We need a clear, single-use bottle for culture media, sera and buffers, with a screw cap. Media makers get it empty and sterile, fill it once, and the lab then opens it, pours or pipettes from it and closes it again many times. Plan on 500,000 a year.

It should hold 250 mL with enough air above to freeze it. Fridge and tray space is what customers complain about, so the closed bottle must stand in a 68 mm square and be no taller than 165 mm, and the less floor it takes the better. Keep it under 70 g empty, cap included. Labs also fit their own septum and tubing caps, so the neck has to be a 38-430: one right-hand start, about 37.5 mm over the thread, 4.23 mm pitch, 1.2 mm deep, 24 mm clear below the rim. Large pipettes need an opening of at least 25 mm. People want to read the contents in 25 mL steps from 100 mL up, within 5%.

Anyone must be able to see that a bottle has been opened, and that has to show before the seal lets go. Capping heads tighten to 3 N m; a gloved hand should get it open with 2.5 N m or less. We leak-test samples at 0.6 bar for two minutes at room temperature. Bottles are gamma sterilised at 25 kGy, wiped with 70% ethanol, stored down to -30 °C and may see 60 °C in transport. Nobody will autoclave them.

## Design

## What the bottle has to survive

- **Leak test.** I design for 0.69 bar, a little over the brief. On the 28.4 mm seat it lifts the cap with 0.069 × π × 14.2² = 44 N. The harder job is keeping flat walls from yielding.
- **Closing.** 3 N m on a 41.6 mm cap is 3000 / 41.6 = 72 N at each of two fingers. The other hand must hold the body against all of it.
- **Freezing.** 250 mL of water grows by about 9%, or 23 mL.
- **Temperature.** I take -40 to 70 °C. The cold matters most at the seal, where cap and neck shrink by different amounts.

## Where the main choices fall

| Choice | Taken | Alternative | Why it loses |
|---|---|---|---|
| Body | Square, 61 mm | Round, 68 mm | Both hold about the same per mm of height (3,250 and 3,380 mm²), but the round one takes 24% more floor and gives the hand no flats |
| Bottle material | PETG | Glass, 2 mm | About 28,800 mm² × 2 mm × 2.5 g/cm³ = 144 g |
| Forming | Blown from a tube, neck then turned | Moulded preform, stretched | Its core must leave through the mouth, so the neck is solid down to a 28.4 mm bore: about 12 g more, which takes the 60 g drawn here past the 70 g limit |
| Seal | Lip and land in the cap | Foam liner | A second piece and material against the media |
| Proof of opening | Ring moulded with the cap | Shrink sleeve | A separate piece and a heating step after filling |

The tube-blown neck has a price: every bottle needs its rim faced and its seat bored. At 4,000 machine hours a year that leaves 29 s a bottle on one lathe.

## Flat panels against 70 grams

The wall is 1.2 mm. Taken as a long strip clamped at both edges, a 42 mm panel sees 0.069 × 42² / (2 × 1.2²) = 42 MPa, against about 50 for PETG. A 1.0 mm wall gives 61 MPa on the same sum. At 2 mm the bottle alone weighs about 73 g. So 1.2 mm sits between the two limits.

Corner faces and 11 mm radii join the panels, and the heel has a 9 mm radius. The base is 1.5 mm thick and vaulted 3 mm up between two long feet. A 24 mm tube pinches flat to π × 24 / 2 = 38 mm, so the 39 mm vault keeps the whole seam off the bench.

Seven ticks, 7.7 mm apart, stand 0.3 mm proud of the front panel. All lie below the shoulder, where the section is constant: 3,250 mm² × 7.7 mm = 25 mL. The lowest marks 100 mL: 3,250 mm² × 32.9 mm = 107 mL, less about 7 mL for the vault and the heel. Beside the long ticks stand the figures 100, 150, 200 and 250, about 4 mm high and engraved in the mould like the ticks; with ticks alone a reader couldn't tell which is 100 mL.

## A neck that is blown, not solid

Outside, the neck steps from 39.4 mm to the thread's 35.1 mm root, then to a 30.6 mm spout. The wall follows, so the bore narrows from 37 to 32.7 to 28.4 mm in 25° cones. A spout left at 35.1 mm could not carry a flared pouring lip, since the lip would not pass the crests of the cap's thread. The thread and the bead for the ring are both 1.2 mm deep, shallow enough to blow full.

## Two seals, one stop

The cap carries a thin lip whose band is 28.9 mm across, in a seat bored to 28.4 mm. That squeezes it 0.25 mm a side. Tolerance can take 0.075 mm, leaving 0.175; a 30% set leaves 0.12; 0.09 mm of extra shrinkage at -40 °C leaves 0.03.

That is little, so a land 0.4 mm wide also presses on the faced rim. It stops the cap, and it tightens in the cold as the cap shrinks more than the neck. The thread's lead angle is atan(4.23 / (π × 36.3)) = 2.1°, far below the friction angle, so the cap stays shut.

## The ring is meant to tear before the seal lets go

Six catches lean inward from the ring and sit 0.5 mm below the bead, overlapping it by 0.7 mm.

1. After 0.5 / 4.23 × 360 = 43° of opening they meet the bead. Their lean turns them further in until they jam on the neck.
2. Eight bridges of 0.3 mm² then tear, at about 8 × 0.303 × 26 MPa = 63 N. I expect this by 160°.
3. The lip's band leaves the straight seat after 2.1 mm, or 179°, and still touches the flared lead-in beyond that.

The torn ring stays on the neck, its upper hoop above the bead and its catches below.

## Pieces and how they are made

| Piece | Material | Process | What it asks of the shape |
|---|---|---|---|
| Bottle | PETG, clear | Tube blow moulding in two halves, then turning | Side panels crowned 0.25 mm for draft; rounded thread; seam inside the vault; spout wall left thick enough to bore |
| Cap with ring | HDPE, blue | Injection moulding, one shot | Centre gate; unscrewing core; centre pin that leaves first so the lip's band can strip; slides for windows and slit |

PETG is clear, takes gamma, and is amorphous, so it blows clear; the tube needs a grade with high melt strength. HDPE bends far enough for the lip and catches. Nothing is bought in: there is no liner, gasket or glue.

## Putting it together

1. Blow the bottle, face the rim and bore the seat in one chucking, then rinse with ionised air and gauge.
2. Stand it in a square nest, which takes the torque.
3. Screw the cap on from above. As the bottle is filled later, stop about 3 mm high, with the tips of the catches still above the bead.
4. Bag twice and irradiate.
5. After filling, tighten to 3 N m; the catches snap under the bead.

## Check against the brief

| Target | Verdict |
|---|---|
| 250 mL with room to freeze | Met: 273 mL when frozen, about 335 mL to the brim (250 at the top tick, 50 in the shoulder, 35 in the neck) |
| 68 mm square, 165 mm tall | Met: 61 × 61.3 mm over the ticks, 148 mm capped |
| Under 70 g | Met: 56 g is the design figure; the drawn volumes add up to 60 g |
| 38-430 neck | Sizes met: 37.5 mm, 4.23 mm pitch, 1.2 mm deep, 27.2 mm from rim to bead; fit of other makers' caps to be tested, as their liners get a rim only 1.1 mm wide |
| 25 mm opening | Met: 28.4 mm |
| Scale within 5% | To be confirmed on blown bottles: the spacing is right as drawn, and the long ticks are marked 100, 150, 200 and 250. A wall 0.1 mm off shifts the scale by 0.7% |
| Opening shows before the seal lets go | To be tested: 160° against 179° is only 0.22 mm of lift, but the lead-in should seal for another 80°, or 0.9 mm; also whether a reclosed bottle shows its torn ring |
| 3 N m closing, 2.5 N m opening | To be tested; I expect 1.9 N m to loosen and 1.4 to tear the ring |
| Closed again many times | Not shown yet: wear and set of the lip to be tested over repeated closings |
| 0.6 bar for two minutes | To be tested; at 0.6 bar the panel sum stays below yield down to a 1.03 mm wall, which blown panels must keep |
| -30 to 60 °C | Materials suit; seal to be tested |
| Gamma, ethanol wipe | Materials suit; to be tested |
| 500,000 a year | To be tested: turning must fit in 29 s, or take a second lathe |

Weak spots still open:

- The base depends on the tube's wall programme. Under test pressure I estimate 1.7 mm left between base and bench, but 0.8 mm if the base blows at 1.2 mm. The tube must be set to give 1.5 mm there.
- The bore is drawn smooth behind the thread. If the wall blows evenly there, it follows the thread and leaves a groove up to 1.2 mm deep, which can hold back some liquid. If cut samples show it, the tube must be thicker at the thread.
- A lip that has relaxed in a hot truck leaves frozen media to the rim seal alone. At -40 °C a set of 49% is enough for that; if samples reach it, the band must grow.
- With the cap parked 3 mm high the lip is squeezed only about 0.1 mm, so the bags keep an empty bottle sterile. Their seals must be proven after irradiation.
- The neck drains at 115° of tilt, but the flatter shoulder needs 142° to give up its last drops. A steeper shoulder would add height, of which 17 mm is free; the buyer must say whether the drops are worth it.

design.py (build123d, millimetres) builds the pieces and their assembly, and ends with product, the parts list, where each made piece names the folder of its shop programs. Its other words: bodies: what moves as one, the first standing still; joints: a tree, each at 0 in the pose drawn; holds_by: the pair that keeps a setting, or hand, or load; stops: copies that meet at the end of a range; followers: pushed along until they touch; order: each copy with the way it comes from, and how far; show: about six seconds of the product at work; comes_out: pulls right out; limbs: a latch, tab or flap that bends as part of its piece; yearly: how many are made in a year; spec: the ratings, loads, sizes and flows of such a product.

FILE: design.py
"""Square PETG media bottle, 250 mL, with a tamper-evident 38-430 screw cap."""
import math

from build123d import *


# Bottle; heights from the floor
WIDTH, HEIGHT = 61, 141
WALL, BASE_WALL = 1.2, 1.5
CORNER_CUT, CORNER_R, HEEL_R = 9.5, 11, 9
SIDE_CROWN = 0.25  # drafts the side panels from the parting line
SHOULDER_Z, SHOULDER_ANGLE, SHOULDER_R, NECK_R = 101, 38, 10, 3
# The vaulted base spans the whole pinch-off seam; it is open to front and back, as the mould has no base insert
PUSH_UP, PUSH_UP_WIDTH, FOOT_R = 3, 39, 8
VAULT_R = (PUSH_UP_WIDTH**2 / 4 + PUSH_UP**2) / (2 * PUSH_UP)
GATE_MARK_D, GATE_MARK_H = 10, 0.4

# Neck finish 38-430: one start, right hand, round and 1.2 deep, drawn plain at one major diameter with the cap
THREAD_D, THREAD_DEPTH, PITCH, TURNS = 37.5, 1.2, 4.23, 2.5
THREAD_TOP = HEIGHT - 11
THREAD_BOTTOM, ROOT_D = THREAD_TOP - TURNS * PITCH, THREAD_D - 2 * THREAD_DEPTH
# Blown from a tube, the neck has an even wall where a preform's is solid, and the wall follows the thread's root.
# Its bore only narrows toward the mouth, in blended cones that drain at 115 degrees of tilt
NECK_D, SPOUT_D, FUNNEL_ANGLE, FUNNEL_R = 39.4, 30.6, 25, 3
SEAT_D = 28.4  # the seat of the seal, bored to +-0.05
LIP_FLARE, LIP_H = 0.5, 2.8  # pouring lip, faced on top; it leads the plug in
BEAD_D, BEAD_Z, BEAD_H, BEAD_R = 41.8, 111.8, 2, 0.4  # retains the tamper ring; as shallow as the thread, so that it blows full

# Scale on the front panel: 100 to 250 mL of the inside in steps of 25, long at each 50
TICKS, TICK_Z, TICK_STEP, TICK_X = 7, 34.4, 7.7, -10
TICK_LONG, TICK_SHORT, TICK_WIDTH, TICK_RISE = 4.2, 2.4, 0.8, 0.3
FIGURE_SIZE, FIGURE_GAP = 6, 1.2  # millilitres, beside the long ticks

# Cap; heights from the lower edge of its ring
CAP_H, CROWN_Z, EDGE_Z, EDGE_R = 41.2, 40.7, 40.1, 2
CAP_D, CAP_TOP_D = 41.6, 39.6
SKIRT_D, SKIRT_Z, SKIRT_TOP, FLARE_Z = 43, 10.6, 12.8, 14.4
FLUTES, FLUTE_Z, FLUTE_WIDTH, FLUTE_DEPTH, FLUTE_RUN_OUT = 24, 21.2, 2, 0.5, 1.7
GATE_RING_D, DIMPLE_D, DIMPLE_Z, PIP_D, PIP_H = 7.2, 5.4, 40, 1.6, 0.6
SKIRT_BORE, UPPER_BORE, CEILING_Z = 39.2, 35, 38
CAP_DEPTH = 23.6  # from land to skirt; a 38-430 neck has 24 from rim to shoulder
RIM_Z = SKIRT_Z + CAP_DEPTH
CAP_Z, CAP_TURN = HEIGHT - RIM_Z, -82
THREAD_START, THREAD_END = THREAD_BOTTOM - CAP_Z, THREAD_TOP - CAP_Z + 1.5

# Plug seal: a thin lip with a narrow band that presses in the seat
SQUEEZE = 0.25  # a side; outlasts 0.075 of tolerance, a set of 30% and 0.09 of shrinkage at -40 C
BAND_RISE, PLUG_LEAD, PLUG_WALL = 0.24, 0.3, 0.8  # the band strips off the core once the centre pin has left
BAND_FOOT, BAND_TOP, BAND_BOTTOM, PLUG_DEPTH = 4.3, 4.8, 4.9, 5.3  # below the rim
PLUG_R = SEAT_D / 2 + SQUEEZE - BAND_RISE
# Rim seal and stop: a ring whose narrow land the thread presses on the rim, harder as the cap shrinks in the cold
LAND_D, LAND_WIDTH, LAND_WALL = 30.6, 0.4, 0.9

# Tamper ring, moulded with the cap; it tears off at the bridges when the cap is first opened
RING_D, RING_BORE, RING_H, LINTEL_Z = 46.6, 42.6, 9.5, 8.1
SILL_Z = 1.5  # low, so that the catches are long enough to spring back
FLANGE_D, FLANGE_H, POST_FOOT_Z = 48.4, 1.1, 2.4
MOUTH_D = 44.8  # lead-in over the bead
WINDOWS, WINDOW_WIDTH, WINDOW_FLARE = 6, 12.4, 32  # evenly spaced
CATCH_ROOT, CATCH_TIP = 12, 8.5
CATCH_THICK, CATCH_OVERLAP, CATCH_PLAY = 0.6, 0.7, 0.5  # under the bead
CATCH_HOLLOW = 0.4  # the tip follows the bead's curve, and overlaps it from end to end
CATCH_ROOT_R, CATCH_R, CATCH_Z = RING_BORE / 2 + 0.4, BEAD_D / 2 - CATCH_OVERLAP, BEAD_Z - CATCH_PLAY - CAP_Z
BRIDGES, BRIDGE_FOOT, BRIDGE_NECK = 8, 1.9, 1.1  # 0.3 mm2 each, 63 N in all to tear
BRIDGE_R = CATCH_R - 0.1

UP = (Align.CENTER, Align.CENTER, Align.MIN)


def tan(degrees):
    return math.tan(math.radians(degrees))


def make_body(inset, floor):
    """The square body up to the bead, with its sides moved in by inset and its base up by floor."""
    half, neck_r = WIDTH / 2 - inset, NECK_D / 2 - inset
    flat = WIDTH / 2 - CORNER_CUT - inset * tan(22.5)
    top = SHOULDER_Z - inset * tan(45 - SHOULDER_ANGLE / 2)
    with BuildPart() as body:
        with BuildSketch(Plane.XY.offset(floor)) as plan:
            with BuildLine():
                for way in (1, -1):
                    side = way * (half - SIDE_CROWN)
                    ThreePointArc((side, -flat), (way * half, 0), (side, flat))
                    Polyline((side, way * flat), (way * flat, way * half), (-way * flat, way * half), (-side, way * flat))
            make_face()
            fillet(plan.vertices(), CORNER_R - inset)
        extrude(amount=HEIGHT)
        # The conical shoulder ends each panel in an arch
        with BuildSketch(Plane.XZ):
            Polygon((0, 0), (WIDTH, 0), (WIDTH, top - (WIDTH - neck_r) * tan(SHOULDER_ANGLE)), (neck_r, top), (neck_r, BEAD_Z), (0, BEAD_Z), align=None)
        revolve(axis=Axis.Z, mode=Mode.INTERSECT)
        shoulder = body.faces().filter_by(GeomType.CONE)[0]
        fillet([edge for edge in shoulder.edges() if edge.bounding_box().max.Z < top - 1], SHOULDER_R - inset)
        fillet(body.edges().filter_by(GeomType.CIRCLE).group_by(Axis.Z)[-2], NECK_R + inset)
        fillet(body.edges().group_by(Axis.Z)[0], HEEL_R - inset)
        # Vaulted base, blended into the feet and the heel
        with Locations((0, 0, PUSH_UP + floor - inset - VAULT_R)):
            Cylinder(VAULT_R + inset, 2 * WIDTH, rotation=(90, 0, 0), mode=Mode.SUBTRACT)
        fillet(body.faces().sort_by_distance((0, 0, PUSH_UP + floor))[0].edges(), FOOT_R - inset)
        with Locations((0, 0, PUSH_UP + floor - GATE_MARK_H)):
            Cone(GATE_MARK_D / 2 - inset - GATE_MARK_H, GATE_MARK_D / 2 - inset, GATE_MARK_H + 0.1, align=UP)
    return body.part


def make_neck(inset, spout_d):
    """From the bead to the rim, with the faces below the spout moved in by inset and the spout spout_d wide: a cone to the thread's root, a cone to the spout, and the lip."""
    neck_r, root_r, spout_r = NECK_D / 2 - inset, ROOT_D / 2 - inset, spout_d / 2
    lower, upper = (z - inset * tan(FUNNEL_ANGLE / 2) for z in (BEAD_Z + BEAD_H, THREAD_TOP + 0.8))
    knees = [(neck_r, lower), (root_r, lower + (neck_r - root_r) / tan(FUNNEL_ANGLE)), (root_r, upper), (spout_r, upper + (root_r - spout_r) / tan(FUNNEL_ANGLE))]
    with BuildPart() as neck:
        with BuildSketch(Plane.XZ) as section:
            Polygon((0, BEAD_Z), (neck_r, BEAD_Z), *knees, (spout_r, HEIGHT - LIP_H), (spout_r + LIP_FLARE, HEIGHT), (0, HEIGHT), align=None)
            fillet([section.vertices().sort_by_distance(knee)[0] for knee in knees], FUNNEL_R)
        revolve(axis=Axis.Z)
    return neck.part


def make_blown_form():
    """All that the blow mould encloses."""
    neck_r, bead_r = NECK_D / 2, BEAD_D / 2
    with BuildPart() as form:
        add(make_body(0, 0))
        add(make_neck(0, SPOUT_D))
        with Locations((0, 0, THREAD_BOTTOM)):
            Cylinder(THREAD_D / 2, THREAD_TOP - THREAD_BOTTOM, align=UP)
        # Bead: flat below, sloped above
        with BuildSketch(Plane.XZ) as bead:
            Polygon((0, BEAD_Z), (bead_r, BEAD_Z), (bead_r, BEAD_Z + BEAD_H / 2), (neck_r - 0.2, BEAD_Z + BEAD_H), (0, BEAD_Z + BEAD_H), align=None)
            fillet(bead.vertices().group_by(Axis.X)[-1], BEAD_R)
        revolve(axis=Axis.Z)
        # Ticks, engraved in the mould
        for tick in range(TICKS):
            with BuildSketch(Plane.XZ.offset(WIDTH / 2)):
                with Locations((TICK_X, TICK_Z + tick * TICK_STEP)):
                    Rectangle(TICK_SHORT if tick % 2 else TICK_LONG, TICK_WIDTH, align=(Align.MIN, Align.CENTER))
            extrude(amount=TICK_RISE, taper=30)
            # Figures, drawn without the ticks' taper
            if tick % 2 == 0:
                with BuildSketch(Plane.XZ.offset(WIDTH / 2)):
                    with Locations((TICK_X + TICK_LONG + FIGURE_GAP, TICK_Z + tick * TICK_STEP)):
                        Text(str(100 + 25 * tick), font_size=FIGURE_SIZE, font_style=FontStyle.BOLD, align=(Align.MIN, Align.CENTER))
                extrude(amount=TICK_RISE)
    return form.part


def make_bottle():
    with BuildPart() as bottle:
        add(make_blown_form())
        add(make_body(WALL, BASE_WALL), mode=Mode.SUBTRACT)
        add(make_neck(WALL, SEAT_D), mode=Mode.SUBTRACT)
    return bottle.part


def make_shell():
    """The cap above the slit: ribbed skirt, thread, plug and rim seals, and a domed top with a ringed gate dimple."""
    band_r, land_r, nose_z = PLUG_R + BAND_RISE, LAND_D / 2, RIM_Z - PLUG_DEPTH
    outside = [(CAP_TOP_D / 2, EDGE_Z), (CAP_D / 2 - 0.1, FLUTE_Z), (CAP_D / 2, FLARE_Z), (SKIRT_D / 2 - 0.05, SKIRT_TOP), (SKIRT_D / 2, SKIRT_Z)]
    bore = [(SKIRT_BORE / 2, SKIRT_Z), (THREAD_D / 2, THREAD_START), (THREAD_D / 2, THREAD_END), (UPPER_BORE / 2, THREAD_END + 5), (UPPER_BORE / 2 - 0.2, CEILING_Z)]
    land = [(land_r + LAND_WALL + 0.05, CEILING_Z), (land_r + LAND_WALL, RIM_Z + 0.5), (land_r + LAND_WIDTH, RIM_Z), (land_r, RIM_Z), (land_r - 0.05, CEILING_Z)]
    plug = [(PLUG_R + 0.05, CEILING_Z), (PLUG_R, RIM_Z - BAND_FOOT), (band_r, RIM_Z - BAND_TOP), (band_r, RIM_Z - BAND_BOTTOM),
            (band_r - PLUG_LEAD, nose_z), (PLUG_R - PLUG_WALL, nose_z), (PLUG_R - PLUG_WALL - 0.1, CEILING_Z), (0, CEILING_Z)]
    dimple = [(0, DIMPLE_Z + PIP_H), (PIP_D / 2 - 0.1, DIMPLE_Z + PIP_H), (PIP_D / 2, DIMPLE_Z), (DIMPLE_D / 2 - 1, DIMPLE_Z), (DIMPLE_D / 2, CAP_H),
              (GATE_RING_D / 2 - 0.3, CAP_H), (GATE_RING_D / 2, CROWN_Z)]
    with BuildPart() as shell:
        with BuildSketch(Plane.XZ) as section:
            with BuildLine():
                Polyline(*outside, *bore, *land, *plug, *dimple)
                TangentArc(dimple[-1], outside[0], tangent=(1, 0))
            make_face()
            roots = [(corner, 0.4) for corner in (*bore, *land, *plug[:-1]) if corner[1] == CEILING_Z]
            for corner, radius in ((outside[0], EDGE_R), (outside[2], 1.5), (outside[3], 1.5), (dimple[3], 0.8), *roots):
                fillet(section.vertices().sort_by_distance(corner)[0], radius)
        revolve(axis=Axis.Z)
        # Flutes between the grip ribs, running out above the smooth band
        with BuildPart(mode=Mode.PRIVATE) as flute:
            for d, z, depth in ((CAP_D, FLUTE_Z, 0), (CAP_D, FLUTE_Z + FLUTE_RUN_OUT, FLUTE_DEPTH), (CAP_TOP_D, CAP_H, FLUTE_DEPTH)):
                with BuildSketch(Plane.XY.offset(z)):
                    with Locations((d / 2 - depth, 0)):
                        Trapezoid(FLUTE_WIDTH + 2, 1 - FLUTE_DEPTH + depth, 45, rotation=90, align=(Align.CENTER, Align.MAX))
            loft(ruled=True)
        with PolarLocations(0, FLUTES):
            add(flute.part, mode=Mode.SUBTRACT)
    return shell.part


def make_windows():
    """The ring's windows; their sides flare for the slides."""
    depth = 6
    with BuildPart() as windows:
        with BuildSketch(Plane.XY.offset(SILL_Z)):
            with PolarLocations(CATCH_R + depth - 1.5, WINDOWS):
                Trapezoid(WINDOW_WIDTH + 2 * (depth - 1.5) * tan(WINDOW_FLARE), depth, 90 - WINDOW_FLARE, rotation=90, align=(Align.CENTER, Align.MIN))
        extrude(amount=LINTEL_Z - SILL_Z)
    return windows.part


def make_hollow():
    """The cone that hollows the inner faces of the catches."""
    with BuildPart() as hollow:
        with Locations((0, 0, SILL_Z)):
            Cone(CATCH_ROOT_R - 0.1, CATCH_R, CATCH_Z - SILL_Z, align=UP, rotation=(0, 0, 180 / WINDOWS))
    return hollow.part


def make_ring():
    """The tamper ring: two hoops joined by posts, with its catches and bridges."""
    bore_r, flange_r = RING_BORE / 2, FLANGE_D / 2
    with BuildPart() as ring:
        with BuildSketch(Plane.XZ) as section:
            Polygon((MOUTH_D / 2, 0), (flange_r, 0), (flange_r, FLANGE_H), (RING_D / 2 + 0.1, POST_FOOT_Z), (RING_D / 2, RING_H), (CATCH_R, RING_H),
                    (CATCH_R, LINTEL_Z), (bore_r - 0.1, LINTEL_Z), (bore_r, SILL_Z), align=None)
            for corner in ((flange_r, FLANGE_H), (RING_D / 2, RING_H)):
                fillet(section.vertices().sort_by_distance(corner)[0], 0.5)
        revolve(axis=Axis.Z)
        add(make_windows(), mode=Mode.SUBTRACT)
        # A catch leans inward from the sill of each window, and folds along its straight root
        with PolarLocations(CATCH_ROOT_R, WINDOWS):
            Box(2, CATCH_ROOT, SILL_Z, align=(Align.MAX, Align.CENTER, Align.MIN), mode=Mode.SUBTRACT)
        with BuildPart(mode=Mode.PRIVATE) as catch:
            for r, z, width, hollow in ((CATCH_ROOT_R, SILL_Z, CATCH_ROOT, 0), (CATCH_R, CATCH_Z, CATCH_TIP, CATCH_HOLLOW)):
                with BuildSketch(Plane.XY.offset(z)):
                    with Locations((r - hollow, 0)):
                        Trapezoid(width, CATCH_THICK + hollow, 90 - WINDOW_FLARE, rotation=-90, align=(Align.CENTER, Align.MIN))
            loft(ruled=True)
            add(make_hollow(), mode=Mode.SUBTRACT)
        with PolarLocations(0, WINDOWS):
            add(catch.part)
        # Bridges, three-cornered and thinnest at the skirt
        with BuildPart(mode=Mode.PRIVATE) as bridge:
            for z, width in ((RING_H, BRIDGE_FOOT), (SKIRT_Z, BRIDGE_NECK)):
                with BuildSketch(Plane.XY.offset(z)):
                    with Locations((BRIDGE_R - 1, 0)):
                        RegularPolygon(width / 2 + 1, 4)
            loft(ruled=True)
            Cylinder(BRIDGE_R, CAP_H, rotation=(0, 0, 180), mode=Mode.SUBTRACT)
        with PolarLocations(0, BRIDGES):
            add(bridge.part)
    return ring.part


def make_cap():
    with BuildPart() as cap:
        add(make_shell())
        add(make_ring())
    return cap.part


def catch_limb(k):
    """A catch folds outward about its root as it rides over the bead."""
    angle = 360 * k / WINDOWS
    edges = ((CATCH_R - CATCH_HOLLOW - 0.1, CATCH_TIP), (CATCH_ROOT_R + CATCH_THICK, CATCH_ROOT))
    xs, ys, _ = zip(*(Vector(r, side * width / 2).rotate(Axis.Z, angle) for r, width in edges for side in (-1, 1)))
    root, along = (v.rotate(Axis.Z, angle + CAP_TURN) for v in (Vector(CATCH_ROOT_R + CATCH_THICK / 2, 0, CAP_Z + SILL_Z), Vector(0, 1)))
    return {"name": f"catch {k + 1}", "of": "Cap-1", "box": [[min(xs), min(ys), SILL_Z + 0.05], [max(xs), max(ys), CATCH_Z + 0.1]],
            "at": list(root), "axis": list(along), "range": [0, 16]}


NECK_THREAD = {"male": True, "d": THREAD_D, "pitch": PITCH, "from": [0, 0, THREAD_TOP], "to": [0, 0, THREAD_BOTTOM]}
CAP_THREAD = {"male": False, "d": THREAD_D, "pitch": PITCH, "from": [0, 0, THREAD_START], "to": [0, 0, THREAD_END]}
CATCHES = [catch_limb(k) for k in range(WINDOWS)]
CAUGHT = round(360 * CATCH_PLAY / PITCH)  # the catches meet the bead
TORN = 160  # they have jammed against the neck, and the bridges have parted
UNSEATED = round(360 * (BAND_BOTTOM - LIP_H) / PITCH)  # the band passes from the seat into the lead-in, where it seals for another 80 degrees or more
OPEN = 360 * TURNS  # the thread lets go
CLEAR = 360 * math.ceil(RIM_Z / PITCH + 1)  # the cap is held clear of the mouth
PAIR = ["Cap-1", "Bottle-1"]
GRIP = [CAP_D / 2 - 1, 0, CAP_Z + 30]  # on the ribs
DRAG = 700  # N mm, of the plug in its seat
RUN_OFF = [[UNSEATED, DRAG], [300, 20], [OPEN, 10]]  # the plug leaves the lead-in, and the thread runs free


def cap_act(name, curve):
    """Degrees from the seated cap against the hand's torque in N mm."""
    return {"act": name, "joint": "unscrew", "from": curve[0][0], "to": curve[-1][0], "grip": "Cap-1", "at": GRIP,
            "hold": "Bottle-1", "by": [PAIR], "curve": curve, "source": "worked; seating and release torques from makers' data"}


product = {
    "name": "Square PETG media bottle 250 mL",
    "yearly": 500000,
    "pieces": {
        "Bottle": {"folder": "bottle", "material": "PETG", "finish": "clear", "threads": [NECK_THREAD]},
        "Cap": {"folder": "cap", "material": "HDPE", "finish": "#2a4a96 plastic", "threads": [CAP_THREAD]},
    },
    "bodies": {"bottle": ["Bottle-1"], "cap": ["Cap-1"]},
    "joints": [{"name": "unscrew", "type": "screw", "on": "bottle", "moves": "cap", "at": [0, 0, HEIGHT], "axis": [0, 0, 1],
                "pitch": PITCH, "range": [0, CLEAR], "comes_out": True, "holds_by": PAIR}],
    "stops": [{"joint": "unscrew", "at": 0, "between": PAIR}],
    "limbs": CATCHES,
    "followers": [{"joint": catch["name"], "between": [catch["name"], "Bottle-1"], "toward": -1} for catch in CATCHES],
    "order": [{"put": ["Bottle-1"]}, {"put": ["Cap-1"], "from": [0, 0, 1], "travel": 40}],
    "show": [{"move": {"unscrew": OPEN}, "seconds": 1.8}, {"move": {"unscrew": CLEAR}, "seconds": 1.2},
             {"move": {"unscrew": OPEN}, "seconds": 1.2}, {"move": {"unscrew": 0}, "seconds": 1.8}],
    "spec": {
        "size": [WIDTH, WIDTH, CAP_Z + CAP_H], "grams": 56,
        "mates": [["Bottle-1", "38-430 neck"], ["Cap-1", "38-430 cap"]],
        "wetted": ["Bottle-1", "Cap-1"], "meets": ["water", "ethanol"], "range_c": [-40, 70],
        "loads": [{"joint": "unscrew", "newton_metres": 3}, {"in": "Bottle-1", "bar": 0.69}],
        "flows": [{"of": "water", "bar": 0.69, "in": [0, 0, SHOULDER_Z], "out": [UPPER_BORE / 2 - 1, 0, HEIGHT],
                   "open": {"unscrew": CLEAR}, "shut": {"unscrew": 0}}],
        "acts": [
            {"act": "lift", "mate": "bench", "grip": "Bottle-1", "at": [WIDTH / 2, 0, 50], "by": ["weight"],
             "curve": [[0, 0], [1, 0.58], [100, 0.58]], "source": "worked, empty"},
            cap_act("break the tamper ring", [[0, 0], [2, 1900], [25, DRAG], [CAUGHT, DRAG], [110, DRAG + 700], [TORN - 10, DRAG + 500], [TORN, DRAG], *RUN_OFF])
            | {"by": [PAIR, "tearing of the bridges"]},
            # From here on the ring lies loose on the neck, and adds no torque
            cap_act("screw cap open", [[0, 0], [2, 1900], [25, DRAG], *RUN_OFF]),
            {"act": "lift cap off", "mate": "38-430 neck", "grip": "Cap-1", "at": GRIP, "hold": "Bottle-1", "by": ["weight"],
             "curve": [[0, 0], [1, 0.11], [30, 0.11]], "source": "worked, with the ring torn off"},
            {"act": "pour", "mate": "receiving vessel", "grip": "Bottle-1", "at": [WIDTH / 2, 0, 50], "by": ["weight"],
             "curve": [[0, 0], [45, 7], [60, 7], [75, 1], [105, -4], [120, -3]], "source": "worked: degrees of tilt against N mm, from 250 mL"},
            cap_act("screw cap close", [*RUN_OFF[::-1], [25, DRAG], [0, 3000]]),
            # The catches of a fresh cap ride over the bead and snap under it
            cap_act("set a fresh tamper ring", [*RUN_OFF[::-1], [CAUGHT + 10, DRAG + 270], [CAUGHT, DRAG], [25, DRAG], [0, 3000]]),
        ],
    },
}

if __name__ == "__main__":
    assembly = Compound(children=[
        Location((0, 0, 0)) * make_bottle(),  # Bottle-1
        Location((0, 0, CAP_Z), (0, 0, CAP_TURN)) * make_cap(),  # Cap-1
    ])
